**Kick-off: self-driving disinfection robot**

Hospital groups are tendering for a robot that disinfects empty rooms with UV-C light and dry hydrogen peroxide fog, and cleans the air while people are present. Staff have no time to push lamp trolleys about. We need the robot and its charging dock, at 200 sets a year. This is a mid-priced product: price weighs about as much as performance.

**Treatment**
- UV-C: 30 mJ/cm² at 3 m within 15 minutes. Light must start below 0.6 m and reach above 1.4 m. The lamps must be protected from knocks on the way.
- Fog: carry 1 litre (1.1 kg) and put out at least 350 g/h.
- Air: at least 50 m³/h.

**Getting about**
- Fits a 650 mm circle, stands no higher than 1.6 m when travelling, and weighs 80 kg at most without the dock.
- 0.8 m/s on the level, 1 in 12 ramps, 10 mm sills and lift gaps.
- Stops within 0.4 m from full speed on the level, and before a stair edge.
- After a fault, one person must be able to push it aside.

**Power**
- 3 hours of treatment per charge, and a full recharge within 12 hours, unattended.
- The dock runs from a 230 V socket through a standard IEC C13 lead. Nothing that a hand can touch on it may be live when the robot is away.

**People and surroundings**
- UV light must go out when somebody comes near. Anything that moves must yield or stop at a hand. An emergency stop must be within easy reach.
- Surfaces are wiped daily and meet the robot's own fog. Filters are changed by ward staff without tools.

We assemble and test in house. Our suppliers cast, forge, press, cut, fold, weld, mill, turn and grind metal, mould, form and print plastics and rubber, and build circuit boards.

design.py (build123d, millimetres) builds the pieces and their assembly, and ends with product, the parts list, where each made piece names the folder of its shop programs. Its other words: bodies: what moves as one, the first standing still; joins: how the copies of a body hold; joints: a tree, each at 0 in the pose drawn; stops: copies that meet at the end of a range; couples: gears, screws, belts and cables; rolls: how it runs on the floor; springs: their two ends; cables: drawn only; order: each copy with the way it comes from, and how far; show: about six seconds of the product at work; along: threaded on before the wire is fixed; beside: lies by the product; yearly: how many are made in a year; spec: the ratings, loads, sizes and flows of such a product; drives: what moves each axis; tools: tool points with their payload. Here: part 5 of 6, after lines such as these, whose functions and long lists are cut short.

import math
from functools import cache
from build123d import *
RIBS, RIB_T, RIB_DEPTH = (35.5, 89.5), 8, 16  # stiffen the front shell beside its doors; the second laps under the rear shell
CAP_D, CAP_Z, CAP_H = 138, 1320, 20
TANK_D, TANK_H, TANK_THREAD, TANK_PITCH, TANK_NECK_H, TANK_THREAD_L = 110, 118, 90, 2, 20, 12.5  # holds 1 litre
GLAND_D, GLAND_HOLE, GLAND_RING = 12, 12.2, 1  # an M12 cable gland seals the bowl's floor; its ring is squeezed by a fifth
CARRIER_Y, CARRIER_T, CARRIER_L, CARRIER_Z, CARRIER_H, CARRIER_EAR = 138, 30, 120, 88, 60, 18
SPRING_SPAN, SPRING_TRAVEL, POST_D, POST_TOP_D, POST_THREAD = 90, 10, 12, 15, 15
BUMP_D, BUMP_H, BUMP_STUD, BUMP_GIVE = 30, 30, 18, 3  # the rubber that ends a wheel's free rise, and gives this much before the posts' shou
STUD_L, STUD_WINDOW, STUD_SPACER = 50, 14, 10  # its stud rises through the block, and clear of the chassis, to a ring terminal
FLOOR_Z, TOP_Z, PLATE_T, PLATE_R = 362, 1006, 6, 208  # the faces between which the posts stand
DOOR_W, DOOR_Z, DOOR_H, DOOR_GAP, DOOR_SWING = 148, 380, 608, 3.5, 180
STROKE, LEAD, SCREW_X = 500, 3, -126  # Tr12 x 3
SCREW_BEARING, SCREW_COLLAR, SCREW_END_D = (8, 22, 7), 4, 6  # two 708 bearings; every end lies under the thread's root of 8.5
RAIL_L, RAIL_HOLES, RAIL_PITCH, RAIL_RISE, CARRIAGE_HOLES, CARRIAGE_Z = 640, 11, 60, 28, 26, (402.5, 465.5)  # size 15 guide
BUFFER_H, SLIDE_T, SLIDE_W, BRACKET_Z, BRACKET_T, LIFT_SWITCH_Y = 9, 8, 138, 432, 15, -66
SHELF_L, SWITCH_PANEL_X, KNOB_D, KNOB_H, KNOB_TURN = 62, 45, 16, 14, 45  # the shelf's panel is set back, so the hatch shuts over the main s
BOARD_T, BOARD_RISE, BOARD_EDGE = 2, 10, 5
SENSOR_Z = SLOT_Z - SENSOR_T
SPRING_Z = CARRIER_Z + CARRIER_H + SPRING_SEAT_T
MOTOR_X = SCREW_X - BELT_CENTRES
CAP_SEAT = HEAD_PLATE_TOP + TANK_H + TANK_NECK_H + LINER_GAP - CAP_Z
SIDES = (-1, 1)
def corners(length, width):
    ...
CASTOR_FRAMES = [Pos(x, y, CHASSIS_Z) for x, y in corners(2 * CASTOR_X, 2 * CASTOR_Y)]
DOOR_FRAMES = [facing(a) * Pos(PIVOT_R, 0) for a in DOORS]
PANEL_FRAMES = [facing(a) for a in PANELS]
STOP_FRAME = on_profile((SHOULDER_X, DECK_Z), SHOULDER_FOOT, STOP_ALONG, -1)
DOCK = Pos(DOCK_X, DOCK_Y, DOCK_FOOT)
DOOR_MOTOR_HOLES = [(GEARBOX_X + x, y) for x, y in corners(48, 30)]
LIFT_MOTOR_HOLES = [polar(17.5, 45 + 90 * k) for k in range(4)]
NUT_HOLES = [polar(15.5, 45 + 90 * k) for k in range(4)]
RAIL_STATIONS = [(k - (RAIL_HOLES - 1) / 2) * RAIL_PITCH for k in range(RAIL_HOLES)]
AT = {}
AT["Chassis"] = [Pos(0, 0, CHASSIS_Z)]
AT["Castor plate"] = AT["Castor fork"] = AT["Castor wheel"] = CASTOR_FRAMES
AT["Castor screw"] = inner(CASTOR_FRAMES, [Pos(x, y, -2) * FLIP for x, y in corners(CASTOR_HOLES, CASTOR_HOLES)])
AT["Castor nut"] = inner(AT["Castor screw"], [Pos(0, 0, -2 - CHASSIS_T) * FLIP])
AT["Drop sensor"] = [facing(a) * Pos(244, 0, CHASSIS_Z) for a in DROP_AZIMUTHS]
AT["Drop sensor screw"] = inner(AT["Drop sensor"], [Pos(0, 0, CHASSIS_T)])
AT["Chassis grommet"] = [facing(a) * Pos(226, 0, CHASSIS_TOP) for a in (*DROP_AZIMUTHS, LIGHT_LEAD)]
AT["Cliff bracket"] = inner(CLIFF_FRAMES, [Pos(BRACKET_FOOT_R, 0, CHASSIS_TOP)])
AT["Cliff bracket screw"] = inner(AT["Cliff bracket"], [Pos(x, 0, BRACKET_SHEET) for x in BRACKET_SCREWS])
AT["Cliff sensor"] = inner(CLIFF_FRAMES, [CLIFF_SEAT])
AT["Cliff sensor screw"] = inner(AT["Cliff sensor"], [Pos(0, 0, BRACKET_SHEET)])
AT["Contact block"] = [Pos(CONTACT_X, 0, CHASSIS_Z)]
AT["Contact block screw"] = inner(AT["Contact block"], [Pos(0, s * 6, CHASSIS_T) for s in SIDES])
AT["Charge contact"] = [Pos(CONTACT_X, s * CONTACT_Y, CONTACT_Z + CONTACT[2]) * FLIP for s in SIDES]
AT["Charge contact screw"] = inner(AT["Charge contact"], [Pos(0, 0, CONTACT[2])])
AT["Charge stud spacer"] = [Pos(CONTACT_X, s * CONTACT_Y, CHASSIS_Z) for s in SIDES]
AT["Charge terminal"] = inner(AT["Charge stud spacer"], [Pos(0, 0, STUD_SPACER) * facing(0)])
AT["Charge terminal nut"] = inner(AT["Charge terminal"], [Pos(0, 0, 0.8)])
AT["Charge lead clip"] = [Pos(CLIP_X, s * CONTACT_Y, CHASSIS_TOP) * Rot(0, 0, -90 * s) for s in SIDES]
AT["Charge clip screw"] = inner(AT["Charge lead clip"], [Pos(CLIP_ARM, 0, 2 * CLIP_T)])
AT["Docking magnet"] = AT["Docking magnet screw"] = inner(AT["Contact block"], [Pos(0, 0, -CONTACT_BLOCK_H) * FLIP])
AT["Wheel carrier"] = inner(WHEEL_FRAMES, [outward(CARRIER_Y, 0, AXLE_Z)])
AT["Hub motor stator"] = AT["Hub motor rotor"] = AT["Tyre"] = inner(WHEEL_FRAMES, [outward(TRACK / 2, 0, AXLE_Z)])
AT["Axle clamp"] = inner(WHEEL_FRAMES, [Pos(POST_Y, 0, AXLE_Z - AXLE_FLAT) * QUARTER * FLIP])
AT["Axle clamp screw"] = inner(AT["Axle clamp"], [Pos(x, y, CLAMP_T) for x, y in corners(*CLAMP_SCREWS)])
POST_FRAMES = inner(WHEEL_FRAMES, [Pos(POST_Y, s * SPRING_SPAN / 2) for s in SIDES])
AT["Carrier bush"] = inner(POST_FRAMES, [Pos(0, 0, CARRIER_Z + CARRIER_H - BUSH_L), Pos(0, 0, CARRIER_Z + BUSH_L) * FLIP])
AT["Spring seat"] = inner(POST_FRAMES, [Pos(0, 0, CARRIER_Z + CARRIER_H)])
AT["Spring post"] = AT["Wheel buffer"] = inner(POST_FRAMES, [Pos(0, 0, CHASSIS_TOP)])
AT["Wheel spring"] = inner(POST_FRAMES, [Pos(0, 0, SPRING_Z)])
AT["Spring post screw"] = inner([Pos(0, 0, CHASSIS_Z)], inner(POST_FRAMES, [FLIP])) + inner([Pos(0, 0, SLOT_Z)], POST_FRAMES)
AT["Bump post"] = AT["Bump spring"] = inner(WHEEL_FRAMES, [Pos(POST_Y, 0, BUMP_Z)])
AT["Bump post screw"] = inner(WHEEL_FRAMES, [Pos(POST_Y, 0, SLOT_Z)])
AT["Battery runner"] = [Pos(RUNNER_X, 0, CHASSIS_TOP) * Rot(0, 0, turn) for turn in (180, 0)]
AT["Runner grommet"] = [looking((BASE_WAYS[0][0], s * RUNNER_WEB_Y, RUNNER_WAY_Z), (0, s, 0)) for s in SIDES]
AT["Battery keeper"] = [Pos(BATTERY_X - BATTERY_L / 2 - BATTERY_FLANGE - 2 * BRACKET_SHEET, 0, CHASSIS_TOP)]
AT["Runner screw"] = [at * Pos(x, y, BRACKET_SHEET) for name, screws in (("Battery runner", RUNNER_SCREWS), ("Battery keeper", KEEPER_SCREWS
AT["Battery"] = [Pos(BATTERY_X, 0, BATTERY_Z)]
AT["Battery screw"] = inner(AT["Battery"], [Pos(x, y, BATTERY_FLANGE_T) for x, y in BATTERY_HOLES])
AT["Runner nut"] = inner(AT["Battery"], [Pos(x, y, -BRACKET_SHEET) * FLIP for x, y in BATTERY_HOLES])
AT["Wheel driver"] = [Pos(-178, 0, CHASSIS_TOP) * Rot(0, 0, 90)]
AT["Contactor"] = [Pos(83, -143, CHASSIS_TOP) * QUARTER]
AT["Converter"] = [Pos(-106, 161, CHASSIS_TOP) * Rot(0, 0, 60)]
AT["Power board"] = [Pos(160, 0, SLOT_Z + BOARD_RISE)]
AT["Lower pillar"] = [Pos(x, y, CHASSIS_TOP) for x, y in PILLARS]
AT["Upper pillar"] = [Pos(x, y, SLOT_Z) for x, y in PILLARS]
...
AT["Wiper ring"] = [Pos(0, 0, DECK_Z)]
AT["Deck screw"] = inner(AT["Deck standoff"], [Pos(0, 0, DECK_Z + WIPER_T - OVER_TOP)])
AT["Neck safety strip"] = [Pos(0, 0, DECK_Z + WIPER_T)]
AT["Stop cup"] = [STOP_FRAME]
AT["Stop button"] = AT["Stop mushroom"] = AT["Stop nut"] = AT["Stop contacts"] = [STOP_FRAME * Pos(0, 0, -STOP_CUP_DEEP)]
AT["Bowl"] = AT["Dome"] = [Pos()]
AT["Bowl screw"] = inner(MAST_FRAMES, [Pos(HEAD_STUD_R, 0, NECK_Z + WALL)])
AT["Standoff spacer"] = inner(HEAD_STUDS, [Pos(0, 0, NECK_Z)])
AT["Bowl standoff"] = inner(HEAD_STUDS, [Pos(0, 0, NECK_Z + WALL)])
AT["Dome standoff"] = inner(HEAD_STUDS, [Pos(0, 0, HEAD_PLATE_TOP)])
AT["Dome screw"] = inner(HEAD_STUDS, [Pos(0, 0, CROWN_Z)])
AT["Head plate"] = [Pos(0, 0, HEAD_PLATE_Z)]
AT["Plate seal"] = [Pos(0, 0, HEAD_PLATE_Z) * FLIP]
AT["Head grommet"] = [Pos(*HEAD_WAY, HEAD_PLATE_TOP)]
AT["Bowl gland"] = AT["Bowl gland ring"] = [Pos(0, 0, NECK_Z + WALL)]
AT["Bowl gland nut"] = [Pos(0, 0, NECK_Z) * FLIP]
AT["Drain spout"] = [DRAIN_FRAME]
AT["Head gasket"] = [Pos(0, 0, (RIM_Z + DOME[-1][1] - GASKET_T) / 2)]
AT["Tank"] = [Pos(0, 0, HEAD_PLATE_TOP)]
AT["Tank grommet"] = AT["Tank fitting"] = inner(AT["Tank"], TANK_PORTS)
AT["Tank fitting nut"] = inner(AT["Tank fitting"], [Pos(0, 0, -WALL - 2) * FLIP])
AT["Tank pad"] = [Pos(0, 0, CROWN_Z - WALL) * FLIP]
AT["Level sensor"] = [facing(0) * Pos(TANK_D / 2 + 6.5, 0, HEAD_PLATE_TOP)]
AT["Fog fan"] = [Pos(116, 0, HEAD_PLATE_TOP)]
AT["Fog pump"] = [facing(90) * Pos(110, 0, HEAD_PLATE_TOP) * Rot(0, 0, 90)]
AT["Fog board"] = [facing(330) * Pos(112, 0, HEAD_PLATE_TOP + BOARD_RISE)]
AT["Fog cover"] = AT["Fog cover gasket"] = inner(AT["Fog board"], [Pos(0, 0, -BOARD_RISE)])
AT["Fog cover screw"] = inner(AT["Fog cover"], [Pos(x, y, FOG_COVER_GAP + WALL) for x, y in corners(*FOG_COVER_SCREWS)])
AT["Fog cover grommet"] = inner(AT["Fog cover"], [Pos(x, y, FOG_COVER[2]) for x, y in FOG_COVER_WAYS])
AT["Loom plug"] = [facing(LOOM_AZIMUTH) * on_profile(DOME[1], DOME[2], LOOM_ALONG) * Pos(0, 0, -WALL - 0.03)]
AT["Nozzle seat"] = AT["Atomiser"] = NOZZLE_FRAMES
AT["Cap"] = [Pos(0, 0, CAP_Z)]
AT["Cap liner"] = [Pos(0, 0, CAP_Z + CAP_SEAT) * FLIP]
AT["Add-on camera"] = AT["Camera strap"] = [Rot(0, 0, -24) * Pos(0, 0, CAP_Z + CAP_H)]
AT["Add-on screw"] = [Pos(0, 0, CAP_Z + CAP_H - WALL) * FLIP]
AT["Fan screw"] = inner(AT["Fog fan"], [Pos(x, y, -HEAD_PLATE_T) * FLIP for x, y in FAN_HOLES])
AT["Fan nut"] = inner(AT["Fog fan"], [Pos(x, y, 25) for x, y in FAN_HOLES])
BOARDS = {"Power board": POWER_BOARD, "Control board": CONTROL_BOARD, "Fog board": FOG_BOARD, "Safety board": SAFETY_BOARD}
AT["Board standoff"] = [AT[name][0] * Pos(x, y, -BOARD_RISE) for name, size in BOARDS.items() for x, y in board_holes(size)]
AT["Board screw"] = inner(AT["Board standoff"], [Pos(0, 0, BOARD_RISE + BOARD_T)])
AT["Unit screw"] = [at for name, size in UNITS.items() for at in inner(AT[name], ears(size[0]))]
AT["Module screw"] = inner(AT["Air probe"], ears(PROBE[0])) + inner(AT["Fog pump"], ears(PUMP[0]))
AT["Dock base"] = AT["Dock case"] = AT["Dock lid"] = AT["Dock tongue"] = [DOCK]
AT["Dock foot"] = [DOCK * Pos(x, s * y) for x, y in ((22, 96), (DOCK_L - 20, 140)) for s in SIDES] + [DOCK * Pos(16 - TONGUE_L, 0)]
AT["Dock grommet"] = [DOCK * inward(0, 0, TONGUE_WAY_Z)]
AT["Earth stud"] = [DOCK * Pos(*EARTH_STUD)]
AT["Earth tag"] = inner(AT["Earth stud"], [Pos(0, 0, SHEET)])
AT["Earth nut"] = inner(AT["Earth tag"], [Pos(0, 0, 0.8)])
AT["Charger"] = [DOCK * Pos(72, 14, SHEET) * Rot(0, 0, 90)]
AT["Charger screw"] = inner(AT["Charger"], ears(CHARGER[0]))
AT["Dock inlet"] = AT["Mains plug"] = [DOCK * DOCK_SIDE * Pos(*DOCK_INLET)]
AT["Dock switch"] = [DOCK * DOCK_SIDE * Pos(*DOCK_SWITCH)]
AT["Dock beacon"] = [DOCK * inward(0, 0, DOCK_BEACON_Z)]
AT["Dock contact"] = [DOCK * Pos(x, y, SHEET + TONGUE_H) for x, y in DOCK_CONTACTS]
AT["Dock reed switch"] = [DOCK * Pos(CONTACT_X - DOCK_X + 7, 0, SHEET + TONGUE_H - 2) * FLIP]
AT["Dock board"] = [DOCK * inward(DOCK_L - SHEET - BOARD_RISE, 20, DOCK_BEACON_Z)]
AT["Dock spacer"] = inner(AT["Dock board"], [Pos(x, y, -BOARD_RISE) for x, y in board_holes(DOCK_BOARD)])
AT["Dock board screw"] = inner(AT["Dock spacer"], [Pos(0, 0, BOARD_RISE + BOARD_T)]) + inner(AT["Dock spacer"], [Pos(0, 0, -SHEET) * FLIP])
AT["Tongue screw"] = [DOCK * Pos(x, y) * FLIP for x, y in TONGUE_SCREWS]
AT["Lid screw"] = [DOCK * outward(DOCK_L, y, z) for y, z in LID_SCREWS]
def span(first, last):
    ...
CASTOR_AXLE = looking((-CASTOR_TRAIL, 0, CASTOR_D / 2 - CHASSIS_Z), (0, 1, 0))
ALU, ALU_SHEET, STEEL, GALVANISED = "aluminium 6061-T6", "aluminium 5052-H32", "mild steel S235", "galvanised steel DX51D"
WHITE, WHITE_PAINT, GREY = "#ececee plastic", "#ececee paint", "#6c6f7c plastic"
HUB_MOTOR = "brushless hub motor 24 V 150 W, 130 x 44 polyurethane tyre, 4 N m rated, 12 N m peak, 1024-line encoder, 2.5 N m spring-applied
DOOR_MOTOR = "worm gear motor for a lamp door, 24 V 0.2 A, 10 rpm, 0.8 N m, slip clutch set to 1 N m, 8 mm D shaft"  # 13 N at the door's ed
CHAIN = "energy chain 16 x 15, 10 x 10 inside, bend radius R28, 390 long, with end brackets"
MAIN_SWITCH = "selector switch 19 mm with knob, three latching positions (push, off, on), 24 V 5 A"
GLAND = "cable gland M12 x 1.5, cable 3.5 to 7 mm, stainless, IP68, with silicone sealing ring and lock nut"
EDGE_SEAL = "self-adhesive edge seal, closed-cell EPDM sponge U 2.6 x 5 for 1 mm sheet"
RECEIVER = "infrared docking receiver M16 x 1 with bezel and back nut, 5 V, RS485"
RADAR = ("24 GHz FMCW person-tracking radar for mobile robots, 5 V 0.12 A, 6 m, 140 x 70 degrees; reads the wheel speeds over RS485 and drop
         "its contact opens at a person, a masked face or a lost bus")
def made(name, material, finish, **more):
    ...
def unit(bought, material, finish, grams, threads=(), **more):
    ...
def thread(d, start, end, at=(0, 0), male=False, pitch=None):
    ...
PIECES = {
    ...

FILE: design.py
    **made("Door rib", "ABS", WHITE),
    **made("Door skin", "ABS", WHITE),
    **made("Sensor post", ALU, "aluminium"),
    **made("Air duct", GALVANISED, "zinc steel"),
    **made("Duct shelf", GALVANISED, "zinc steel"),
    **made("Duct cover", GALVANISED, "zinc steel"),
    **made("Air pipe", "aluminium 6063-T6", "aluminium"),
    **made("Left air outlet", "PA12", "#26262a plastic"),
    **made("Right air outlet", "PA12", "#26262a plastic"),
    **made("Filter panel", "ABS", WHITE),
    **made("Service hatch", "ABS", WHITE),
    **made("Panel pull", "PA12", WHITE),
    **made("Sensor tray", ALU_SHEET, "aluminium"),
    **made("Control board", "FR4", "green"),
    **made("Safety board", "FR4", "green"),
    **made("Front shell", "ABS", WHITE),
    **made("Rear shell", "ABS", WHITE),
    **made("Deck", "ABS", WHITE),
    **made("Upper nose", "ABS", GREY),
    **made("Lower nose", "ABS", GREY),
    **made("Nose splice", "PA12", GREY),
    **made("Camera bezel", "PA12", "#a9abb2 plastic"),
    **made("Upper left boss", "PA12", "black plastic"),
    **made("Upper right boss", "PA12", "black plastic"),
    **made("Lower left boss", "PA12", "black plastic"),
    **made("Lower right boss", "PA12", "black plastic"),
    **made("Speaker seat", "PA12", WHITE),
    **made("Shell block", "ABS", WHITE),
    **made("Shell rib", "ABS", WHITE),
    **made("Skirt tab", "ABS", WHITE),
    **made("Left apron block", "PA12", WHITE),
    **made("Right apron block", "PA12", WHITE),
    **made("Rear lug", ALU, "aluminium"),
    **made("Handle", "aluminium 6063-T6", "#a3a3a1 paint"),
    **made("Handle wedge", ALU, "#a3a3a1 paint"),
    **made("Handle block", ALU, "aluminium"),
    **made("Deck standoff", ALU, "aluminium"),
    **made("Wiper ring", "PET", WHITE),
    **made("Stop cup", "ABS", WHITE),
    **made("Bowl", "ABS", WHITE),
    **made("Dome", "ABS", WHITE),
    **made("Head plate", ALU_SHEET, "aluminium"),
    **made("Head gasket", "foam", "#ececee rubber"),
    **made("Tank", "HDPE", "#e6e6dc plastic", threads=[thread(TANK_THREAD, TANK_H + TANK_NECK_H - TANK_THREAD_L, TANK_H + TANK_NECK_H, male=True, pitch=TANK_PITCH)]),
    **made("Tank pad", "foam", "#ececee rubber"),
    **made("Fog board", "FR4", "green"),
    **made("Fog cover", "PA12", WHITE),
    **made("Fog cover gasket", "foam", "#ececee rubber"),
    **made("Nozzle seat", "silicone", WHITE),
    **made("Cap", "PP", WHITE, threads=[thread(TANK_THREAD, 3, CAP_SEAT - 3, pitch=TANK_PITCH)]),
    **made("Cap liner", "silicone", "white silicone"),
    **made("Dock base", "steel DC01", WHITE_PAINT),
    **made("Dock case", "steel DC01", WHITE_PAINT),
    **made("Dock lid", "PA12", "#b4b4b6 plastic"),
    **made("Dock tongue", "PA12", WHITE),
    **made("Dock board", "FR4", "green"),
    "Castor plate": unit("swivel castor, top plate 60 x 60, 50 x 20 rubber, 40 kg", "zinc steel", "zinc steel", 86),
    "Castor fork": unit("swivel castor, top plate 60 x 60, 50 x 20 rubber, 40 kg", "zinc steel", "zinc steel", 93),
    "Castor wheel": unit("swivel castor, top plate 60 x 60, 50 x 20 rubber, 40 kg", "rubber", "black rubber", 33),
    "Drop sensor": unit("infrared drop sensor 5 V, 14 x 14 x 32", "ABS", WHITE, 8, [thread(4, 0, -10)]),
    "Chassis grommet": unit("push-in rubber grommet for a 10 mm hole, 10 x 7, 4 mm panel", "rubber", "black rubber", 0.8, flexible=True),
    "Cliff sensor": unit("infrared time-of-flight floor sensor 5 V, 14 x 14 x 32, 700 mm, 10 ms, output on while it sees the floor", "ABS", "black plastic", 8, [thread(4, 0, -10)]),
    "Dock receiver": unit(RECEIVER, "ABS", "#0c0c0e plastic", 9, [thread(16, 0, -12, male=True, pitch=1)]),
    "Dock receiver nut": unit(RECEIVER, "pa6", "black plastic", 0.4, [thread(16, 0, 3, pitch=1)]),
    "Charge contact screw": unit("countersunk socket screw M4 x 50, brass", "brass", "nickel", 5.7, [thread(4, -2.5, -STUD_L, male=True)]),
    "Charge stud spacer": unit("hexagon spacer M4 x 10, tapped through, brass", "brass", "nickel", 2.6, [thread(4, 0, STUD_SPACER)]),
    "Charge terminal": unit("crimp ring terminal M4, 1.5-2.5 mm2", "copper", "tin", 1),
    "Charge lead clip": unit("nylon P-clip 3.2 mm, 10 wide, M4", "pa66", "black plastic", 0.4),
    "Runner grommet": unit("push-in rubber grommet for a 10 mm hole, 10 x 6, 2 mm panel", "rubber", "black rubber", 0.7, flexible=True),
    "Docking magnet": unit("neodymium disc magnet N42, 10 x 5, countersunk for M3", "neodymium", "nickel", 2.5),
    "Hub motor stator": unit(HUB_MOTOR, "steel", "steel", 1400),
    "Hub motor rotor": unit(HUB_MOTOR, "aluminium", "aluminium", 850),
    "Tyre": unit(HUB_MOTOR, "polyurethane", "#8c8c92 rubber", 240),
    "Carrier bush": unit("linear ball bushing KH1228, 12 x 19 x 28, sealed", "bearing steel", "steel", 19),
    "Bump spring": unit("rubber buffer 30 x 30 with an M8 stud, 70 Shore A, 150 N/mm", "rubber", "black rubber", 38, [thread(8, 0, BUMP_STUD, male=True)]),
    "Battery": unit("lithium iron phosphate battery pack 25.6 V 40 Ah, with protection circuit, thermistor, 40 A fuse and RS485 charge gauge, in a slide-in steel case with flange and handle", "steel", "#24467a paint", 11000),
    "Wheel driver": unit("dual hub motor servo driver 24 V, 2 x 15 A, 30 A peak, RS485, two brake outputs with a release input", "aluminium", "black paint", 420),
    "Contactor": unit("DC contactor 80 A, coil 24 V", "pa6", "black plastic", 190),
    "Converter": unit("DC converter 24 V to 12 V, 8 A", "aluminium", "aluminium", 120),
    "Sonar": unit("ultrasonic range sensor 16 mm, 5 V, RS485", "ABS", "#0c0c0e plastic", 9),
    "Bumper": unit("self-adhesive safety edge 20 x 10, 540 long, with contact strip and 8k2 end resistor", "rubber EPDM", "#1a1a1c rubber", 110),
    "Light strip": unit("flexible LED light strip 10 x 22, violet, 24 V 8 W", "PVC", "#d070ff plastic", 330),
    "Deck grommet": unit("push-in rubber grommet for a 35 mm hole, 35 x 28, 4 mm panel", "rubber", "black rubber", 4, flexible=True),
    "Plate grommet": unit("push-in silicone grommet for a 20 mm hole, 20 x 16, 6 mm panel", "silicone", "white silicone", 1.8, flexible=True),
    "Lidar": unit("lidar scanner 12 V 3 W, 10 m, 50 x 58 x 75", "PC", "#101012 plastic", 160, [thread(3, 0, -7, p) for p in corners(40, 48)]),
    "Computer": unit("fanless computer with Wi-Fi, 12 V 25 W", "aluminium", "black paint", 950),
    "Rail": unit("profile guide rail, size 15, 640 long", "bearing steel", "ground steel", 930),
    "Nut bar": unit("T-slot nut bar, slot 6, M4 at 60 pitch, 640 long", "mild steel", "zinc steel", 195, [thread(4, -0.25, -5.75, (0, y)) for y in RAIL_STATIONS]),
    "Carriage": unit("ball carriage for a size 15 profile guide rail, 11.4 kN", "bearing steel", "ground steel", 180, [thread(4, RAIL_RISE, RAIL_RISE - 5, p) for p in corners(CARRIAGE_HOLES, CARRIAGE_HOLES)]),
    "Lead screw": unit("lead screw Tr12 x 3 with flanged bronze nut, ends machined", "steel C45", "steel", 480, [thread(8, -9, -0.1, male=True, pitch=1)]),
    "Lead nut": unit("lead screw Tr12 x 3 with flanged bronze nut, ends machined", "bronze", "bronze", 105),
    "Screw bearing inner": unit("angular contact ball bearing 708, 8 x 22 x 7", "bearing steel", "steel", 4),
    "Screw bearing outer": unit("angular contact ball bearing 708, 8 x 22 x 7", "bearing steel", "steel", 8),
    "Screw collar": unit("ground bearing spacer 8 x 12 x 4", "bearing steel", "steel", 2),
    "Screw lock nut": unit("self-locking bearing nut M8 x 1, 12 across flats", "steel", "blackened steel", 5, [thread(8, 0, 8, pitch=1)]),
    "Screw bush": unit("flanged plain bush 8 x 10 x 7, flange 15, plastic", "filled pa6 with solid lubricant", "dark grey plastic", 0.5),
    "Brake body": unit("spring-applied brake 0.5 N m, 24 V, bore 6, 46 x 25", "mild steel S235", "zinc steel", 177),
    "Brake rotor": unit("spring-applied brake 0.5 N m, 24 V, bore 6, 46 x 25", "steel", "black", 13),
    "Lift motor": unit("planetary gear motor 42 mm, 24 V, 420 rpm, 0.8 N m, encoder", "steel", "steel", 650, [thread(4, 0, -8, p) for p in LIFT_MOTOR_HOLES]),
    "Lift motor shaft": unit("planetary gear motor 42 mm, 24 V, 420 rpm, 0.8 N m, encoder", "steel C45", "steel", 12),
    "Motor pulley": unit("timing pulley HTD 3M, 30 teeth, 9 mm belt, bore 8", "aluminium 6061", "aluminium", 24, [{"male": False, "d": 4, "pitch": 0.7, "from": [4, 0, 3.75], "to": [10, 0, 3.75]}]),
    "Screw pulley": unit("timing pulley HTD 3M, 24 teeth, 9 mm belt, bore 6", "aluminium 6061", "aluminium", 17, [{"male": False, "d": 4, "pitch": 0.7, "from": [SCREW_END_D / 2, 0, 3.75], "to": [10, 0, 3.75]}]),
    "Lift belt": unit("timing belt round-tooth 3 mm, 9 wide, endless, 186 long, 62 teeth", "rubber", "black rubber", 4, flexible=True),
    "End switch": unit("reed switch 24 x 12 x 6, 24 V 0.5 A", "ABS", "black plastic", 4),
    "Energy chain": unit(CHAIN, "pa6", "black plastic", 48),
    "Chain end": unit(CHAIN, "pa6", "black plastic", 3),
    "Presence sensor": unit(RADAR, "ABS", "black plastic", 10),
    "Door shim": unit("shim ring 12 x 16 x 1", "steel", "steel", 0.7),
    "Lamp lead grommet": unit("push-in silicone grommet for an 8 mm hole, 8 x 5, 1.5 mm panel", "silicone", "white silicone", 0.4, flexible=True),
    "Sleeve grommet": unit("push-in rubber grommet for a 14 mm hole, 14 x 10, 1.5 mm panel", "rubber", "black rubber", 1, flexible=True),
    "Mast ballast": unit("electronic ballast 24 V, for three 25 W UV tubes", "aluminium", "white paint", 190),

    "Door motor": unit(DOOR_MOTOR, "zinc alloy", "zinc alloy", 390, [thread(4, 0, -6, p) for p in DOOR_MOTOR_HOLES]),
    "Door motor shaft": unit(DOOR_MOTOR, "steel", "steel", 18),
    "Lamp lead bush": unit("push-in silicone sleeve grommet for a 9 mm hole, bore 7, 5.5 long", "silicone", "white silicone", 0.4, flexible=True),
    "UV tube": unit("low-ozone UV-C tube lamp T8, G13, 25 W, 253.7 nm, 437 long", "glass", "#9fe4f5 plastic", 70),
    "Tube holder": unit("G13 twist lamp holder with spring clips, 250 V 2 A", "PBT", "white plastic", 9),
    "Door ballast": unit("electronic ballast 24 V, for two 25 W UV tubes", "aluminium", "white paint", 160),
    "Duct grommet": unit("push-in rubber grommet for a 12 mm hole, 12 x 8, 1 mm panel", "rubber", "black rubber", 0.8, flexible=True),
    "Plasma grommet": unit("push-in closed rubber membrane grommet for a 12 mm hole, seals a 3 mm cable, 1 mm panel", "rubber", "black rubber", 1, flexible=True),
    "Shelf seal": unit(f"{EDGE_SEAL}, 57 long", "foam", "black rubber", 0.3),
    "Left cover seal": unit(f"{EDGE_SEAL}, 430 long", "foam", "black rubber", 2.2),
    "Right cover seal": unit(f"{EDGE_SEAL}, 430 long", "foam", "black rubber", 2.2),
    "Main switch": unit(MAIN_SWITCH, "stainless steel", "stainless steel", 22, [thread(19, 0, -12, male=True, pitch=1)]),
    "Main switch knob": unit(MAIN_SWITCH, "pa6", "black plastic", 2),
    "Charge socket": unit("emergency charging socket GX20, 2 poles, 10 A", "zinc alloy", "nickel", 20, [thread(19, 0, -12, male=True, pitch=1)]),
    "Panel nut": unit("panel nut M19 x 1", "brass", "nickel", 3, [thread(19, 0, 3, pitch=1)]),
    "Carbon filter": unit("carbon, electrostatic mesh and photocatalyst filter cartridge 99 x 180 x 14", "foam", "dark grey", 110),
    "Dust filter": unit("pleated PM2.5 filter cartridge 99 x 180 x 25", "foam", "#c9c6b8", 70),
    "Plasma module": unit("plasma air cleaning module 24 V 8 W, enclosed", "ABS V0", "#3a3d42 plastic", 380),
    "Air fan": unit("centrifugal blower 94 x 99 x 33, 24 V 14 W, 60 m3/h, 500 Pa", "pbt", "black plastic", 180),
    "Slot nut": unit("T-slot nut for 20 series profile, slot 6, M4", "mild steel", "zinc steel", 3, [thread(4, -0.25, -5.75)]),
    "Air probe": unit("peroxide, humidity, temperature and PM2.5 sensor module with sampling pump, 5 V, RS485", "ABS", "#2c5aa0 plastic", 45),
    "Depth camera": unit("depth camera 98 x 25 x 25, USB", "aluminium", "#101012 paint", 75, [thread(3, -25, -17, (0, s * 22.5)) for s in SIDES]),
    "Camera spacer": unit("aluminium spacer 8 x 3.2 x 30", "aluminium", "aluminium", 3),
    "Front camera": unit("panel camera M22 with a light ring, USB", "stainless steel", "chrome", 30, [thread(22, 0, -14, male=True, pitch=1)]),
    "Front camera nut": unit("panel nut M22 x 1", "brass", "nickel", 4, [thread(22, 0, 3, pitch=1)]),
    "Speaker": unit("voice loudspeaker, 50 mm, 8 ohm, 1 W", "zinc steel", "black", 37),
    "Neck safety strip": unit("self-adhesive safety switch mat 3 thick, die-cut ring 194 x 176, closes at 3 N, 8k2 end resistor", "PVC", WHITE, 20),
    "Stop button": unit("emergency stop button 22 mm, 32 mm head, twist release, 2 NC", "pa6", "#b8b8bc plastic", 14, [thread(22, -13, -0.5, male=True, pitch=1.5)]),
    "Stop mushroom": unit("emergency stop button 22 mm, 32 mm head, twist release, 2 NC", "pa6", "#a5231c plastic", 9),
    "Stop nut": unit("emergency stop button 22 mm, 32 mm head, twist release, 2 NC", "pa6", "grey plastic", 4, [thread(22, -8, -2, pitch=1.5)]),
    "Stop contacts": unit("emergency stop button 22 mm, 32 mm head, twist release, 2 NC", "pa6", "grey plastic", 28),
    "Standoff spacer": unit("spacer 10 x 5.3 x 3, stainless", "stainless steel 304", "stainless steel", 1.3),
    "Bowl standoff": unit("male-female hexagon standoff M5 x 100 + 10, stainless", "stainless steel 304", "stainless steel", 43, [thread(5, 0, -10, male=True), thread(5, 100, 87.5)]),
    "Dome standoff": unit("male-female hexagon standoff M5 x 120 + 10, stainless", "stainless steel 304", "stainless steel", 52, [thread(5, 0, -10, male=True), thread(5, 120, 107.5)]),
    "Plate seal": unit("self-adhesive foam sealing cord 5 mm, closed cells, 1090 long", "foam", "grey", 6),
    "Head grommet": unit("push-in split silicone grommet for a 12 mm hole, 12 x 4, 3 mm panel", "silicone", "white silicone", 1, flexible=True),
    "Bowl gland": unit(GLAND, "stainless steel 316", "stainless steel", 16, [thread(GLAND_D, GLAND_RING, GLAND_RING - 10, male=True, pitch=1.5)]),
    "Bowl gland ring": unit(GLAND, "silicone", "white silicone", 0.1),
    "Bowl gland nut": unit(GLAND, "stainless steel 316", "stainless steel", 4, [thread(GLAND_D, 0, 4, pitch=1.5)]),
    "Drain spout": unit("soft PVC tube 8 x 6, 45 long", "PVC", "#d8e4e8 plastic", 1.2),
    "Tank grommet": unit("push-in silicone sealing grommet for a 10 mm hole and a 6 mm fitting, 3 mm wall", "silicone", "white silicone", 0.6, flexible=True),
    "Tank fitting": unit("bulkhead compression fitting M6 for 4 mm hose, with back nut", "PP", "white plastic", 1, [thread(6, -11, -3, male=True)]),
    "Tank fitting nut": unit("bulkhead compression fitting M6 for 4 mm hose, with back nut", "PP", "white plastic", 0.4, [thread(6, 0, 4)]),
    "Fog cover grommet": unit("push-in silicone membrane grommet for a 12 mm hole, seals leads to 6 mm, 2 mm panel", "silicone", "white silicone", 0.9, flexible=True),
    "Loom plug": unit("sealed keyed wire-to-wire connector, 18 poles, 2 A, with adhesive base", "PBT", "black plastic", 14),
    "Level sensor": unit("self-adhesive capacitive level sensor 5 V", "ABS", "black plastic", 3),
    "Fog fan": unit("axial fan 80 x 80 x 25, 24 V 2.4 W, 64 m3/h, IP68", "pbt", "black plastic", 75),
    "Fog pump": unit("micro diaphragm dosing pump 24 V 3 W, 10 ml/min, PTFE head, compression fittings", "PP", "#303034 plastic", 90),
    "Atomiser": unit("ultrasonic mesh atomiser 20 mm, 108 kHz in sets matched to 0.5, 3 nF, 430 ohm, 1.5 W, 110 Vpp at most, 45 g/h", "stainless steel 316", "#2f8f62 plastic", 5),
    "Add-on camera": unit("add-on battery camera with bracket, M6 foot", "ABS", "#141416 plastic", 140, [thread(6, 0, 10)]),
    "Camera strap": unit("add-on battery camera with bracket, M6 foot", "pa6", "white plastic", 2),
    "Board standoff": unit("board standoff M3 x 10 with a 6 mm stud, brass", "brass", "nickel", 2, [thread(3, 0, -6, male=True), thread(3, 10, 2.5)]),
    "Dock grommet": unit("push-in rubber grommet for a 12 mm hole, 12 x 8, 1.5 mm panel", "rubber", "black rubber", 0.9, flexible=True),
    "Earth tag": unit("crimp ring terminal M4, 1.5-2.5 mm2", "copper", "tin", 1),
    "Charger": unit("battery charger 230 V to 29.2 V 6 A, fused, constant current and constant voltage", "aluminium", "aluminium", 900),
    "Dock inlet": unit("snap-in mains inlet, IEC C14, 10 A", "pa6", "black plastic", 11),
    "Mains plug": unit("IEC C13 angled cord plug, 10 A", "PVC", "black plastic", 35),
    "Dock switch": unit("lit rocker switch, cut-out 19.2 x 22, 2-pole, 6 A", "pa66", "#a08a30 plastic", 7),
    "Dock beacon": unit("infrared docking beacon 5 V, snap-in", "PC", "#101012 plastic", 12),
    "Dock contact": unit("sprung charging contact 24 mm, 5 mm travel, 15 A", "brass", "nickel", 25),
    "Dock reed switch": unit("reed switch 24 x 12 x 6, 24 V 0.5 A", "ABS", "black plastic", 4),
    "Dock spacer": unit("hexagon spacer M3 x 10, tapped through, brass", "brass", "nickel", 1.6, [thread(3, 0, BOARD_RISE)]),
    "Castor screw": {"bought": "ISO7380 M6x14"},
    "Castor nut": {"bought": "ISO7040 M6"},
    "Drop sensor screw": {"bought": "ISO4762 M4x12"},
    "Cliff bracket screw": {"bought": "ISO7380 M4x5"},
    "Cliff sensor screw": {"bought": "ISO4762 M4x10"},
    "Spring seat": {"bought": "ISO7089 M12"},
    "Bump post screw": {"bought": "ISO4762 M8x20"},
    "Contact block screw": {"bought": "ISO4762 M4x14"},
    "Docking magnet screw": {"bought": "ISO10642 M3x12", "material": "stainless steel 316", "finish": "stainless steel"},
    "Charge terminal nut": {"bought": "ISO10511 M4"},
    "Charge clip screw": {"bought": "ISO7380 M4x6"},
    "Axle clamp screw": {"bought": "ISO4762 M4x14"},
    "Spring post screw": {"bought": "ISO4762 M6x16"},
    "Runner screw": {"bought": "ISO7380 M4x6"},
    "Runner nut": {"bought": "CLINCH M5"},
    "Battery screw": {"bought": "ISO4762 M5x10"},
    "Battery hatch screw": {"bought": "ISO4762 M4x14"},
    "Pillar stud": {"bought": "ROD M8x35"},
    "Pillar screw": {"bought": "ISO4762 M8x20"},
    "Skirt screw": {"bought": "ISO4762 M4x14"},
    "Lidar screw": {"bought": "ISO7380 M3x10"},
    "Slot roof screw": {"bought": "ISO4762 M4x35"},
    "Slot wall screw": {"bought": "TAPPING 3.5x9.5"},
    "Frame screw": {"bought": "ISO4762 M5x16"},
    "Rail screw": {"bought": "ISO4762 M4x14"},
    "Carriage screw": {"bought": "ISO4762 M4x12"},
    "Nut bracket screw": {"bought": "ISO4762 M5x16"},
    "Lead nut screw": {"bought": "ISO4762 M4x16"},
    "Housing screw": {"bought": "ISO4762 M4x12"},
    "Brake screw": {"bought": "ISO4762 M3x30"},
    "Lift motor washer": {"bought": "ISO7089 M4"},
    "Lift motor screw": {"bought": "ISO7380 M4x12"},
    "Pulley set screw": {"bought": "ISO4026 M4x6"},
    "Lift buffer": {"bought": "FOOT 10x9"},
    "Lift magnet": {"bought": "MAGNET 10x3"},
    "End switch screw": {"bought": "ISO7380 M3x12"},
    "Foot disc screw": {"bought": "ISO4762 M5x16"},
    "Mast reflector screw": {"bought": "ISO7380 M4x10"},
    "Sleeve screw": {"bought": "ISO7380 M4x8"},
    "Sleeve top screw": unit("countersunk socket screw M4 x 8 with a small head of 6", "stainless steel", "stainless steel", 0.8, [thread(4, -1, -8, male=True)]),
    "Chain saddle screw": {"bought": "TAPPING 3.5x16"},
    "Chain end screw": {"bought": "ISO7380 M3x8"},
    "Chain post screw": {"bought": "ISO4762 M5x16"},
    "Presence sensor washer": {"bought": "ISO7089 M4"},
    "Presence sensor screw": {"bought": "ISO7380 M4x8"},
    "Door motor screw": {"bought": "ISO10642 M4x10"},
    "Motor plate screw": {"bought": "ISO4762 M5x12"},
    "Sensor post screw": {"bought": "ISO4762 M4x14"},
    "Pivot block screw": {"bought": "ISO4762 M5x18"},
    "Door bearing inner": {"bought": "BEARING 6001"},
    "Door bearing outer": {"bought": "BEARING 6001"},
    "Door screw": {"bought": "ISO7380 M4x10"},
    "Door stop pin": {"bought": "ISO2338 5x8"},
    "Door magnet": {"bought": "MAGNET 10x8"},
    "Holder screw": {"bought": "TAPPING 3.5x9.5"},
    "Duct foot screw": {"bought": "TAPPING 3.5x13"},
    "Duct top screw": {"bought": "TAPPING 3.5x13"},
    "Shelf screw": {"bought": "TAPPING 3.5x6.5"},
    "Sheet unit screw": {"bought": "TAPPING 3.5x9.5"},
    "Cover screw": {"bought": "TAPPING 3.5x6.5"},
    "Blanking screw": {"bought": "TAPPING 3.5x6.5"},
    "Panel magnet": {"bought": "MAGNET 8x3"},
    "Tray screw": {"bought": "ISO7380 M4x8"},
    "Camera screw": {"bought": "ISO4762 M3x40"},
    "Nose screw": {"bought": "ISO4762 M3x10"},
    "Shell screw": {"bought": "ISO4762 M5x16"},
    "Apron screw": {"bought": "TAPPING 3.5x13", "finish": "blackened steel"},
    "Lug screw": {"bought": "ISO4762 M5x16"},
    "Rear shell screw": {"bought": "ISO7380 M5x12", "material": "stainless steel 316", "finish": "stainless steel"},
    "Handle screw": {"bought": "ISO4762 M6x70"},
    "Handle block screw": {"bought": "ISO4762 M6x25"},
    "Standoff screw": {"bought": "ISO4762 M5x16"},
    "Deck screw": {"bought": "ISO10642 M5x16"},
    "Bowl screw": {"bought": "ISO7380 M4x10", "material": "stainless steel 316", "finish": "stainless steel"},
    "Dome screw": {"bought": "ISO7380 M5x12", "material": "stainless steel 316", "finish": "stainless steel"},
    "Fog cover screw": {"bought": "ISO7380 M3x8", "material": "stainless steel 316", "finish": "stainless steel"},
    "Add-on screw": {"bought": "ISO7380 M6x12", "material": "stainless steel 316", "finish": "stainless steel"},
    "Fan screw": {"bought": "ISO4762 M4x35", "material": "stainless steel 316", "finish": "stainless steel"},
    "Fan nut": {"bought": "ISO10511 M4", "material": "stainless steel 316", "finish": "stainless steel"},
    "Blower screw": {"bought": "ISO7380 M4x12"},
    "Blower nut": {"bought": "ISO10511 M4"},
    "Outlet screw": {"bought": "ISO7380 M4x6"},
    "Board screw": {"bought": "ISO7380 M3x6", "material": "stainless steel 316", "finish": "stainless steel"},
    "Unit screw": {"bought": "ISO7380 M4x6"},
    "Module screw": {"bought": "TAPPING 3.5x6.5", "material": "stainless steel 316", "finish": "stainless steel"},
    "Dock foot": {"bought": "FOOT 16x4"},
    "Earth stud": {"bought": "STUD M4x10"},
    "Earth nut": {"bought": "ISO10511 M4"},
    "Charger screw": {"bought": "TAPPING 3.5x6.5"},
    "Dock board screw": {"bought": "ISO7380 M3x6"},
    "Tongue screw": {"bought": "TAPPING 3.5x9.5"},
    "Lid screw": {"bought": "TAPPING 3.5x9.5"},
}


def copies(name, *which):
    return [f"{name}-{k}" for k in which or span(1, len(AT[name]))]


def every(*names):
    return [copy for name in names for copy in copies(name)]


def share(k, among, *names):
    """The copies of these pieces that belong to the k-th of several like sub-assemblies."""
    return [copy for name in names for copy in copies(name)[(k - 1) * len(AT[name]) // among : k * len(AT[name]) // among]]


def place(copy):
    name, k = copy.rsplit("-", 1)
    return AT[name][int(k) - 1]


def point(frame, x=0, y=0, z=0):
    return [round(v, 3) + 0.0 for v in (frame * Pos(x, y, z)).position]


def way(frame, x=0, y=0, z=1):
    return [round(v, 6) + 0.0 for v in (frame * Pos(x, y, z)).position - frame.position]


UP, DOWN, FRONT, BACK = [0, 0, 1], [0, 0, -1], [-1, 0, 0], [1, 0, 0]
WHEELS, DOOR_NAMES = ("left", "right"), ("left door", "rear door", "right door")
DOCK_COPIES = every("Dock base", "Dock case", "Dock lid", "Dock tongue", "Dock foot", "Charger", "Charger screw", "Dock inlet", "Mains plug", "Dock switch", "Dock beacon", "Dock contact", "Tongue screw", "Lid screw",
                    "Dock grommet", "Earth stud", "Earth tag", "Earth nut", "Dock reed switch", "Dock board", "Dock spacer", "Dock board screw")


def lamps(first, last):
    return copies("UV tube", *span(first, last)) + [c for name in ("Tube holder", "Holder screw") for c in copies(name, *span(2 * first - 1, 2 * last))]


# Every screw that has no lock nut is set with medium threadlocker.
BODIES = {"base": ["Chassis-1"]}
JOINTS, STOPS, SPRINGS, DRIVES = [], [], [], []
for k, side in enumerate(WHEELS, 1):
    hub = place(f"Tyre-{k}")
    BODIES[f"{side} carrier"] = share(k, 2, "Wheel carrier", "Hub motor stator", "Axle clamp", "Axle clamp screw", "Carrier bush", "Spring seat")
    BODIES[f"{side} wheel"] = share(k, 2, "Hub motor rotor", "Tyre")
    JOINTS += [{"name": f"{side} springing", "type": "slide", "on": "base", "moves": f"{side} carrier", "at": point(POST_FRAMES[2 * k - 1], z=CARRIER_Z), "axis": UP, "range": [-SPRING_TRAVEL, SPRING_TRAVEL]},
               {"name": f"{side} wheel", "type": "hinge", "on": f"{side} carrier", "moves": f"{side} wheel", "at": point(hub), "axis": [0, -1, 0]}]
    STOPS += [{"joint": f"{side} springing", "at": SPRING_TRAVEL, "between": [f"Wheel carrier-{k}", f"Bump spring-{k}"]},
              {"joint": f"{side} springing", "at": -SPRING_TRAVEL, "between": [f"Carrier bush-{4 * k}", f"Wheel buffer-{2 * k}"]}]
    SPRINGS += [{"copy": c, "from": [f"{side} carrier", point(place(c))], "to": ["base", point(place(c), z=SENSOR_Z - SPRING_Z)]} for c in share(k, 2, "Wheel spring")]
    DRIVES += [{"joint": f"{side} wheel", "by": [f"Hub motor stator-{k}", f"Hub motor rotor-{k}"], "rated": 4, "peak": 12, "speed": 705, "brake": True}]
for k, frame in enumerate(CASTOR_FRAMES, 1):
    BODIES[f"castor {k} fork"], BODIES[f"castor {k} wheel"] = [f"Castor fork-{k}"], [f"Castor wheel-{k}"]
    JOINTS += [{"name": f"castor {k} swivel", "type": "hinge", "on": "base", "moves": f"castor {k} fork", "at": point(frame, z=-8), "axis": UP},
               {"name": f"castor {k} wheel", "type": "hinge", "on": f"castor {k} fork", "moves": f"castor {k} wheel", "at": point(frame * CASTOR_AXLE), "axis": [0, -1, 0]}]

for k, door in enumerate(DOOR_NAMES, 1):
    BODIES[door] = share(k, 3, "Door end", "Door pivot", "Door screw", "Door reflector", "Door rib", "Door skin", "Door stop pin", "Door magnet", "Door motor shaft", "Lamp lead bush", "Door shim") + copies("Door bearing inner", k, k + 3) + lamps(2 * k - 1, 2 * k)
    JOINTS += [{"name": door, "type": "hinge", "on": "base", "moves": door, "at": point(DOOR_FRAMES[k - 1], z=DOOR_Z), "axis": UP, "range": [0, DOOR_SWING]}]
    STOPS += [{"joint": door, "at": at, "between": [f"Door stop pin-{k}", f"Pivot block screw-{screw}"]} for at, screw in ((0, 2 * k), (DOOR_SWING, 2 * k - 1))]
    DRIVES += [{"joint": door, "by": [f"Door motor-{k}", f"Door motor shaft-{k}"], "rated": 0.8, "peak": 1, "speed": 45}]
for k, side in enumerate(WHEELS, 1):  # magnets hold the hatches, which are pulled off to reach the main switch and the charge socket
    magnets = share(k, 2, "Panel magnet")[:2]
    BODIES[f"{side} hatch"] = [f"Service hatch-{k}", f"Panel pull-{2 * k - 1}", *magnets]
    JOINTS += [{"name": f"{side} hatch", "type": "slide", "on": "base", "moves": f"{side} hatch", "at": point(place(magnets[0])), "axis": way(PANEL_FRAMES[k - 1], 1, 0, 0), "range": [0, 100],
                "loose": True, "holds_by": [magnets[0], f"Air duct-{k}"]}]
BODIES["mast"] = (every("Slide plate", "Carriage", "Carriage screw", "Nut bracket", "Nut bracket screw", "Lead nut", "Lead nut screw", "Lift magnet", "Foot disc", "Foot disc screw", "Cap disc", "Mast reflector",
                        "Mast reflector screw", "Mast sleeve", "Sleeve screw", "Sleeve top screw", "Mast ballast", "Bowl", "Bowl screw", "Standoff spacer", "Bowl standoff", "Head plate", "Dome standoff", "Dome", "Dome screw", "Head gasket", "Tank", "Level sensor",
                        "Fog fan", "Fog pump", "Fog board", "Nozzle seat", "Atomiser", "Head grommet", "Lamp lead grommet", "Sleeve grommet", "Plate seal", "Tank pad", "Tank grommet", "Tank fitting", "Tank fitting nut",
                        "Fan screw", "Fan nut", "Fog cover", "Fog cover gasket", "Fog cover screw", "Fog cover grommet", "Loom plug", "Chain saddle", "Chain saddle screw", "Bowl gland", "Bowl gland ring", "Bowl gland nut", "Drain spout")
                  + lamps(7, 9) + copies("Sheet unit screw", 1, 2) + copies("Module screw", 3, 4) + share(3, len(BOARDS), "Board standoff", "Board screw") + ["Chain end-1"])
BODIES["lead screw"] = every("Lead screw", "Screw collar", "Screw bearing inner", "Screw lock nut", "Screw pulley", "Brake rotor") + ["Pulley set screw-2"]
BODIES["lift motor shaft"] = ["Lift motor shaft-1", "Motor pulley-1", "Pulley set screw-1"]
BODIES["cap"] = every("Cap", "Cap liner", "Add-on camera", "Camera strap", "Add-on screw")
BODIES["mushroom"] = ["Stop mushroom-1"]
BODIES["knob"] = ["Main switch knob-1"]
BODIES["dock"] = DOCK_COPIES
JOINTS += [
    {"name": "lift", "type": "slide", "on": "base", "moves": "mast", "at": [SCREW_X, 0, BRACKET_Z], "axis": UP, "range": [0, STROKE]},
    {"name": "lead screw", "type": "hinge", "on": "base", "moves": "lead screw", "at": [SCREW_X, 0, FLOOR_Z + 8], "axis": UP},
    {"name": "lift motor", "type": "hinge", "on": "base", "moves": "lift motor shaft", "at": [MOTOR_X, 0, FLOOR_Z], "axis": UP},
    {"name": "filler cap", "type": "screw", "on": "mast", "moves": "cap", "at": [0, 0, CAP_Z], "axis": UP, "pitch": TANK_PITCH, "range": [0, 2340], "comes_out": True},
    {"name": "stop button", "type": "slide", "on": "base", "moves": "mushroom", "at": point(STOP_FRAME), "axis": way(STOP_FRAME, z=-1), "range": [0, 5], "holds_by": ["Stop button-1", "Stop mushroom-1"]},
    {"name": "main switch", "type": "hinge", "on": "base", "moves": "knob", "at": point(place("Main switch-1")), "axis": way(place("Main switch-1")), "range": [-KNOB_TURN, KNOB_TURN],
     "holds_by": ["Main switch-1", "Main switch knob-1"]},
    {"name": "leaving the dock", "type": "slide", "on": "base", "moves": "dock", "at": point(DOCK), "axis": BACK, "range": [0, 700], "loose": True},
]
STOPS += [{"joint": "lift", "at": at, "between": ["Slide plate-1", f"Lift buffer-{k}"]} for at, k in ((0, 1), (STROKE, 3))]
STOPS += [{"joint": "stop button", "at": 5, "between": ["Stop mushroom-1", "Stop button-1"]}]
STOPS += [{"joint": "main switch", "at": s * KNOB_TURN, "between": ["Main switch knob-1", "Main switch-1"]} for s in SIDES]
DRIVES += [{"joint": "lift", "by": ["Lift motor-1", "Lift motor shaft-1"], "rated": 200, "peak": 350, "speed": 25, "brake": True}]
COUPLES = [
    {"follows": "lead screw", "drive": "lift", "ratio": -360 / LEAD, "between": ["Lead screw-1", "Lead nut-1"], "unit": True},
    {"follows": "lift motor", "drive": "lead screw", "between": ["Motor pulley-1", "Screw pulley-1"], "belt": "Lift belt-1"},
]


def joined(how, some, others):
    """Each of some to its share of others."""
    return [[copy, others[k * len(others) // len(some)], how] for k, copy in enumerate(some)]


BOSSES = every("Upper left boss", "Upper right boss", "Lower left boss", "Lower right boss")
PANEL_COPIES = [c for k in (1, 2) for c in (f"Service hatch-{k}", f"Filter panel-{k}", f"Filter panel-{k}")]
JOINS = [
    *joined("press", every("Carrier bush"), every("Wheel carrier")),
    *joined("press", every("Door bearing outer"), every("Pivot block")),
    *joined("press", every("Door stop pin"), copies("Door end", 1, 3, 5)),
    *joined("press", every("Screw bush"), every("Top plate")),
    *joined("press", every("Carbon filter"), every("Air duct")),
    *joined("press", every("Dust filter"), every("Air duct")),
    *joined("press", every("Atomiser"), every("Nozzle seat")),
    *joined("press", every("Mains plug"), every("Dock inlet")),  # its contacts grip the pins
    *joined("snap", every("Nozzle seat"), every("Dome")),
    *joined("snap", every("Dock inlet", "Dock switch", "Dock beacon"), every("Dock case")),
    *joined("snap", every("Chassis grommet"), every("Chassis")),
    *joined("snap", every("Deck grommet"), every("Sensor deck")),
    *joined("snap", copies("Plate grommet", 1, 2), every("Floor plate")),
    *joined("snap", copies("Plate grommet", 3, 4, 5), every("Top plate")),
    *joined("snap", every("Duct grommet"), every("Air duct")),
    *joined("snap", every("Plasma grommet"), every("Air duct")),
    *joined("snap", every("Runner grommet"), every("Battery runner")),
    *joined("snap", every("Lamp lead grommet"), every("Mast reflector")),
    *joined("snap", every("Sleeve grommet", "Head grommet", "Dock grommet"), every("Mast sleeve", "Head plate", "Dock case")),
    *joined("snap", every("Tank grommet"), every("Tank")),
    *joined("snap", every("Fog cover grommet"), every("Fog cover")),
    *joined("snap", every("Cap liner"), every("Cap")),
    *joined("press", every("Lamp lead bush"), copies("Door end", 2, 4, 6)),
    *joined("magnet", copies("Panel magnet", *span(3, 6), *span(9, 12)), every("Air duct")),
    *joined("press", every("Earth stud"), every("Dock base")),
    *joined("press", every("Runner nut"), every("Battery runner")),
    *joined("solder", every("Charge contact screw"), every("Charge contact")),
    *joined("weld", every("Dock case"), every("Dock base")),
    *joined("glue", every("Black band", "Skirt block", "Bumper", "Light strip"), every("Lower skirt")),
    *joined("glue", every("Upper skirt", "Sonar"), every("Black band")),
    *joined("glue", every("Shell block", "Shell rib", "Left apron block", "Right apron block"), every("Front shell")),
    *joined("glue", copies("Skirt tab", *span(1, 8)), every("Upper skirt")),
    *joined("glue", copies("Skirt tab", 9, 10), every("Battery hatch")),
    *joined("glue", every("Battery hatch", "Battery hatch block"), every("Battery hatch band")),
    *joined("glue", every("Shelf seal"), every("Duct shelf")),
    *joined("glue", every("Left cover seal"), every("Duct cover")),
    *joined("glue", every("Right cover seal"), every("Duct cover")),
    *joined("glue", ["Speaker seat-1", "Speaker-1"], ["Rear shell-1", "Speaker seat-1"]),
    *joined("glue", every("Nose splice", "Camera bezel") + BOSSES, every("Lower nose")),
    *joined("glue", every("Upper nose"), every("Nose splice")),
    *joined("glue", every("Stop cup"), every("Deck")),
    *joined("glue", every("Door rib"), every("Door reflector")),
    *joined("glue", every("Door rib"), every("Door skin")),
    *joined("glue", every("Door end"), every("Door skin")),
    *joined("glue", every("Door magnet"), copies("Door end", 1, 3, 5)),
    *joined("glue", every("Panel magnet"), PANEL_COPIES),
    *joined("glue", every("Panel pull"), PANEL_COPIES[:2] + PANEL_COPIES[3:5]),
    *joined("glue", every("Lift magnet"), every("Slide plate")),
    *joined("glue", every("Lift buffer"), every("Floor plate", "Top plate")),
    *joined("glue", every("Neck safety strip", "Plate seal", "Tank pad", "Head gasket"), every("Wiper ring", "Head plate", "Dome", "Bowl")),
    *joined("glue", every("Air pipe"), every("Air fan")),  # two-part acrylic, which also seals the mouth
    *joined("glue", every("Level sensor"), every("Head plate")),
    *joined("glue", every("Standoff spacer", "Drain spout"), every("Bowl")),
    *joined("glue", every("Fog cover gasket", "Loom plug", "Dock reed switch"), every("Head plate", "Dome", "Dock tongue")),
    *joined("glue", every("Dock foot"), every("Dock base")),
    *joined("glue", every("Dock contact"), every("Dock tongue")),
]


# Order of assembly


def put(what, start=None, travel=60, **more):
    return [{"put": what, **({"from": start, "travel": travel} if start else {}), **more}]


def fit(what, travel=30, x=0, y=0, z=1):
    """Copies that go in along an axis of their own, as screws do; those that run parallel share a step."""
    ways = [way(place(copy), x, y, z) for copy in what]
    return [step for k, w in enumerate(ways) if w not in ways[:k] for step in put([c for c, v in zip(what, ways) if v == w], w, travel)]


def aside(name, *steps, start, travel=200, **more):
    return [{"group": name, "steps": [step for some in steps for step in some]}] + put([f"@{name}"], start, travel, **more)


def each(steps, *numbers):
    return [step for k in numbers for step in steps(k)]


def carrier(k):
    return aside(f"carrier {k}", put([f"Wheel carrier-{k}"]), fit(share(k, 2, "Carrier bush")), start=UP)


def cliff_sensor(k):
    return aside(f"cliff sensor {k}", put([f"Cliff bracket-{k}"]), fit([f"Cliff sensor-{k}"], z=-1), fit([f"Cliff sensor screw-{k}"]), start=UP)


def wheel(k):
    return put(share(k, 2, "Hub motor stator", "Hub motor rotor", "Tyre"), DOWN, 150) + fit([f"Axle clamp-{k}"], 70) + fit(share(k, 2, "Axle clamp screw"), 70)


def castor(k):
    return put(share(k, 4, "Castor plate", "Castor fork", "Castor wheel"), DOWN)


def charge_contact(k):
    return aside(f"charge contact {k}", put([f"Charge contact-{k}"]), fit([f"Charge contact screw-{k}"], 60), start=DOWN, travel=70)


def runner(k):
    return aside(f"runner {k}", put([f"Battery runner-{k}"]), fit(share(k, 2, "Runner nut", "Runner grommet"), 40), start=UP)


def door_motor(k):
    return aside(f"door motor {k}", put(share(k, 3, "Door motor", "Door motor shaft")), fit([f"Door motor plate-{k}"]), fit(share(k, 3, "Door motor screw", "Centring ring")), start=DOWN, travel=40)


def rear_radar(k):
    sensor = [fit([f"{name}-{k + 1}"], 40) for name in ("Presence sensor washer", "Presence sensor", "Presence sensor screw")]
    return aside(f"rear radar {k}", put([f"Sensor post-{k}"]), *sensor, start=way(PRESENCE_FRAMES[k], 1, 0, 0), travel=100)


def seam_rib(k):
    return put([f"Shell rib-{k}"], path=[[RIB_T + 2, 0, 0], way(place(f"Shell rib-{k}"), 80, 0, 0)])


def lamp(k):
    frame = place(f"UV tube-{k}")
    return (fit(copies("Tube holder", 2 * k - 1, 2 * k)) + fit(copies("Holder screw", 2 * k - 1, 2 * k))
            + put([f"UV tube-{k}"], way(frame), turn={"at": point(frame), "axis": way(frame, 0, 1, 0), "angle": 90}))


def pivot_bearing(k):
    return fit([f"Pivot block-{k}"]) + fit(share(k, 6, "Pivot block screw")) + fit(share(k, 6, "Door bearing outer", "Door bearing inner"))


def cassette(k):
    return aside(f"cassette {k}", put([f"Door reflector-{k}"]), fit(share(k, 3, "Door end"), z=-1), fit(share(k, 3, "Door pivot")), fit(share(k, 3, "Door screw", "Lamp lead bush")),
                 put([f"Door stop pin-{k}"], DOWN), fit([f"Door magnet-{k}"]), each(lamp, 2 * k - 1, 2 * k), start=UP, travel=760)


def guide_post(k):
    return aside(f"guide post {k}", put([f"Frame post-{k}"]), put([f"Nut bar-{k}"], UP, 660), put(copies("Slot nut", 2 * k - 1), UP, 500), put(copies("Slot nut", 2 * k), UP, 120), fit([f"Rail-{k}"]),
                 fit(share(k, 2, "Rail screw")), put(copies("Carriage", 2 * k), DOWN, 150), put(copies("Carriage", 2 * k - 1), DOWN, 90), start=UP, travel=60)


def air_duct(k):
    probe = fit(every("Air probe")) + fit(copies("Module screw", 1, 2)) if k == 2 else fit(every("Blanking screw"))
    return aside(f"air duct {k}", put([f"Air duct-{k}"]), fit(share(k, 2, "Duct grommet", "Plasma grommet"), 100), fit([f"Air fan-{k}"]), fit(share(k, 2, "Blower screw"), 100), fit(share(k, 2, "Blower nut"), 40), probe,
                 put([f"Air pipe-{k}"], path=[[0, 0, -20], way(PANEL_FRAMES[k - 1], -50, 0, 0)]), start=UP, travel=800) + fit(share(k, 2, "Duct foot screw"), 100)


def air_module(k):
    out, on_panel = way(PANEL_FRAMES[k - 1], 1, 0, 0), (every("Main switch", "Main switch knob"), every("Charge socket"))[k - 1]
    return (fit([f"Plasma module-{k}"], 100) + fit(share(k + 1, 3, "Sheet unit screw"), 100)
            + aside(f"shelf {k}", put([f"Duct shelf-{k}"]), fit(share(k, 2, "Shelf seal"), y=1, z=0), fit(on_panel, 60), fit([f"Panel nut-{k}"], 35), start=out, travel=100) + fit(share(k, 2, "Shelf screw"), 100)
            + aside(f"cover {k}", put([f"Duct cover-{k}"]), fit([f"Left cover seal-{k}"], y=-1, z=0), fit([f"Right cover seal-{k}"], y=1, z=0), start=out, travel=100) + fit(share(k, 2, "Cover screw"), 100))


def trough_screw(k):
    frame = place(f"Mast reflector screw-{k}")
    return put([f"Mast reflector screw-{k}"], path=[way(frame, z=14), way(frame, 60, 0, 0)])


def tank_nut(k):
    return put([f"Tank fitting nut-{k}"], path=[way(place(f"Tank fitting nut-{k}"), z=25), [0, 0, 60]])


def panels(k):
    out, magnets = way(PANEL_FRAMES[k - 1], 1, 0, 0), share(k, 2, "Panel magnet")
    return (put([f"Carbon filter-{k}"], out, 100) + put([f"Dust filter-{k}"], out, 100)
            + aside(f"hatch {k}", put([f"Service hatch-{k}"]), fit([f"Panel pull-{2 * k - 1}"], x=-1, z=0), fit(magnets[:2], z=-1), start=out)
            + aside(f"panel {k}", put([f"Filter panel-{k}"]), fit([f"Panel pull-{2 * k}"], x=-1, z=0), fit(magnets[2:], z=-1), start=out))


def board(k, name):
    return fit(share(k, len(BOARDS), "Board standoff")) + fit(every(name)) + fit(share(k, len(BOARDS), "Board screw"))


ORDER = [
    *put(["Chassis-1"]), *fit(every("Chassis grommet")),
    *put(every("Drop sensor", "Contact block"), DOWN), *fit(every("Drop sensor screw", "Contact block screw")), *put(every("Docking magnet"), DOWN), *fit(every("Docking magnet screw")), *each(charge_contact, 1, 2),
    *fit(every("Charge stud spacer", "Charge lead clip")), *fit(every("Charge terminal", "Charge clip screw")), *fit(every("Charge terminal nut")),
    *fit(every("Wheel buffer")), *each(carrier, 1, 2), *fit(every("Spring seat")), *fit(every("Wheel spring")), *fit(every("Spring post"), 180), *fit(share(1, 2, "Spring post screw")),
    *fit(every("Wheel driver", "Contactor", "Converter"), 180), *fit(copies("Unit screw", *span(1, 6))),
    *fit(every("Lower pillar"), 180), *fit(share(1, 2, "Pillar screw")),
    *aside("skirt", put(every("Lower skirt")), fit(every("Black band")), fit(every("Upper skirt")), fit(every("Skirt block") + copies("Skirt tab", *span(1, 8)), x=-1, z=0), fit(every("Sonar"), z=-1), fit(every("Bumper"), 150, x=1, z=0), start=UP),
    *fit(every("Skirt screw")), *put(every("Light strip"), DOWN, 80), *each(castor, 1, 2, 3, 4), *fit(every("Castor screw"), 70), *fit(every("Castor nut"), 180),
    *each(runner, 1, 2), *fit(every("Battery keeper"), 180), *each(cliff_sensor, 1, 2, 3, 4), *fit(every("Runner screw", "Cliff bracket screw"), 100),
    *aside("sensor deck", put(every("Sensor deck")), fit(every("Deck grommet")), put(every("Lidar"), DOWN), fit(every("Lidar screw")), fit(every("Computer")), fit(copies("Unit screw", 7, 8)), board(1, "Power board"), put(every("Slot wall"), UP), fit(every("Slot grille"), 20, y=1, z=0),
           fit(every("Slot wall screw")), fit(every("Slot roof")), fit(every("Slot roof screw"), 40), put(every("Bump post"), DOWN), fit(every("Bump post screw")), put(every("Bump spring"), DOWN), start=UP),
    *fit(share(2, 2, "Spring post screw")), *fit(every("Pillar stud"), 50), *fit(every("Upper pillar")), *fit(every("Left air outlet", "Right air outlet"), 120), *fit(every("Outlet screw"), 120),
    *aside(
        "frame",
        put(every("Floor plate")), fit(copies("Plate grommet", 1, 2)), each(door_motor, 1, 2, 3), fit(every("Motor plate screw"), 50), each(pivot_bearing, 1, 2, 3), fit(every("Door shim")),
        fit(copies("End switch", *span(1, 7))), fit(copies("End switch screw", *span(1, 7))), put(copies("Lift buffer", 1, 2), UP),
        aside("lead screw", put(every("Lead screw", "Lead nut")), put(every("Screw housing", "Screw collar"), DOWN), each(lambda k: put(share(k, 2, "Screw bearing inner", "Screw bearing outer"), DOWN), 2, 1), fit(every("Screw lock nut")), start=UP, travel=60),
        fit(every("Housing screw"), 700), fit(every("Nut bracket"), 620), each(lambda k: put([f"Lead nut screw-{k}"], path=[[0, 0, -19], way(place(f"Lead nut screw-{k}"), *[8 * v for v in NUT_HOLES[k - 1]], 0)]), 1, 2, 3, 4),
        each(guide_post, 1, 2), fit(copies("Frame screw", *span(1, 4))), put(every("Slide plate"), UP, 700), fit(every("Carriage screw", "Nut bracket screw", "Lift magnet"), 320),
        aside("mast", put(["Foot disc-2"]), fit(every("Mast reflector")), fit(every("Lamp lead grommet")), fit(every("Mast ballast"), 20), fit(copies("Sheet unit screw", 1, 2)), fit(every("Cap disc")), each(trough_screw, *span(1, 12)), each(lamp, 7, 8, 9),
              fit(every("Mast sleeve"), 720), put(["Foot disc-1"], DOWN), fit(every("Sleeve top screw", "Sleeve screw", "Sleeve grommet", "Chain saddle")), fit(["Chain end-1"]), fit(every("Chain saddle screw")), start=BACK, travel=320),
        fit(every("Foot disc screw"), 120), put(every("Lift motor", "Lift motor shaft"), UP, 700), fit(every("Lift motor washer")), fit(every("Lift motor screw")),
        put(every("Motor pulley", "Screw pulley"), DOWN), fit(every("Pulley set screw"), 200), put(every("Lift belt"), in_place="wound"),  # the endless belt goes on together with its pulleys
        fit(copies("Frame post", 3, 4), 700), fit(copies("Frame screw", *span(5, 8))), each(air_duct, 1, 2), fit(copies("Rear lug", 1, 2)), fit(share(1, 2, "Lug screw")),
        aside("energy chain", put(every("Chain post")), put(["Energy chain-1", "Chain end-2"], way(place("Chain end-2"))), fit(every("Chain end screw")), start=way(place("Chain end-1")), travel=130), fit(every("Chain post screw")),
        start=UP),
    *fit(share(2, 2, "Pillar screw"), 760), *each(air_module, 1, 2), *each(cassette, 1, 2, 3),
    *aside("top plate", put(every("Top plate")), fit(copies("Plate grommet", 3, 4, 5)), each(pivot_bearing, 4, 5, 6), fit(every("Screw bush") + ["End switch-8"]), fit(["End switch screw-8"]), put(copies("Lift buffer", 3, 4), DOWN),
           fit(every("Deck standoff")), fit(every("Standoff screw")), start=UP, travel=120),
    *fit(share(2, 2, "Frame screw") + every("Duct top screw"), 100), *fit(every("Brake body", "Brake rotor"), 100), *fit(every("Brake screw"), 100), *fit(every("Door ballast"), 100), *fit(copies("Unit screw", *span(9, 14)), 100),
    *put(every("Handle block") + copies("Rear lug", 3, 4), UP, 100), *fit(every("Handle block screw") + share(2, 2, "Lug screw"), 100),
    *aside("sensor tray", put(every("Sensor tray")), board(2, "Control board"), board(4, "Safety board"), fit(every("Camera spacer")), fit(every("Depth camera")), fit(every("Camera screw"), 50), start=FRONT, travel=120),
    *fit(every("Tray screw"), 120),
    # Wheels go in from below. The battery slides in from behind with the robot standing, as it does at a change: rear shell off, hatch out, plug off, two screws.
    *each(wheel, 1, 2), *put(every("Battery"), BACK, 400), *fit(every("Battery screw"), 160),
    {"group": "battery hatch", "steps": [*put(every("Battery hatch band")), *fit(every("Battery hatch"), x=1, z=0), *fit(every("Battery hatch block") + copies("Skirt tab", 9, 10), x=-1, z=0),
                                         *fit(every("Dock receiver")), *fit(every("Dock receiver nut"))]},
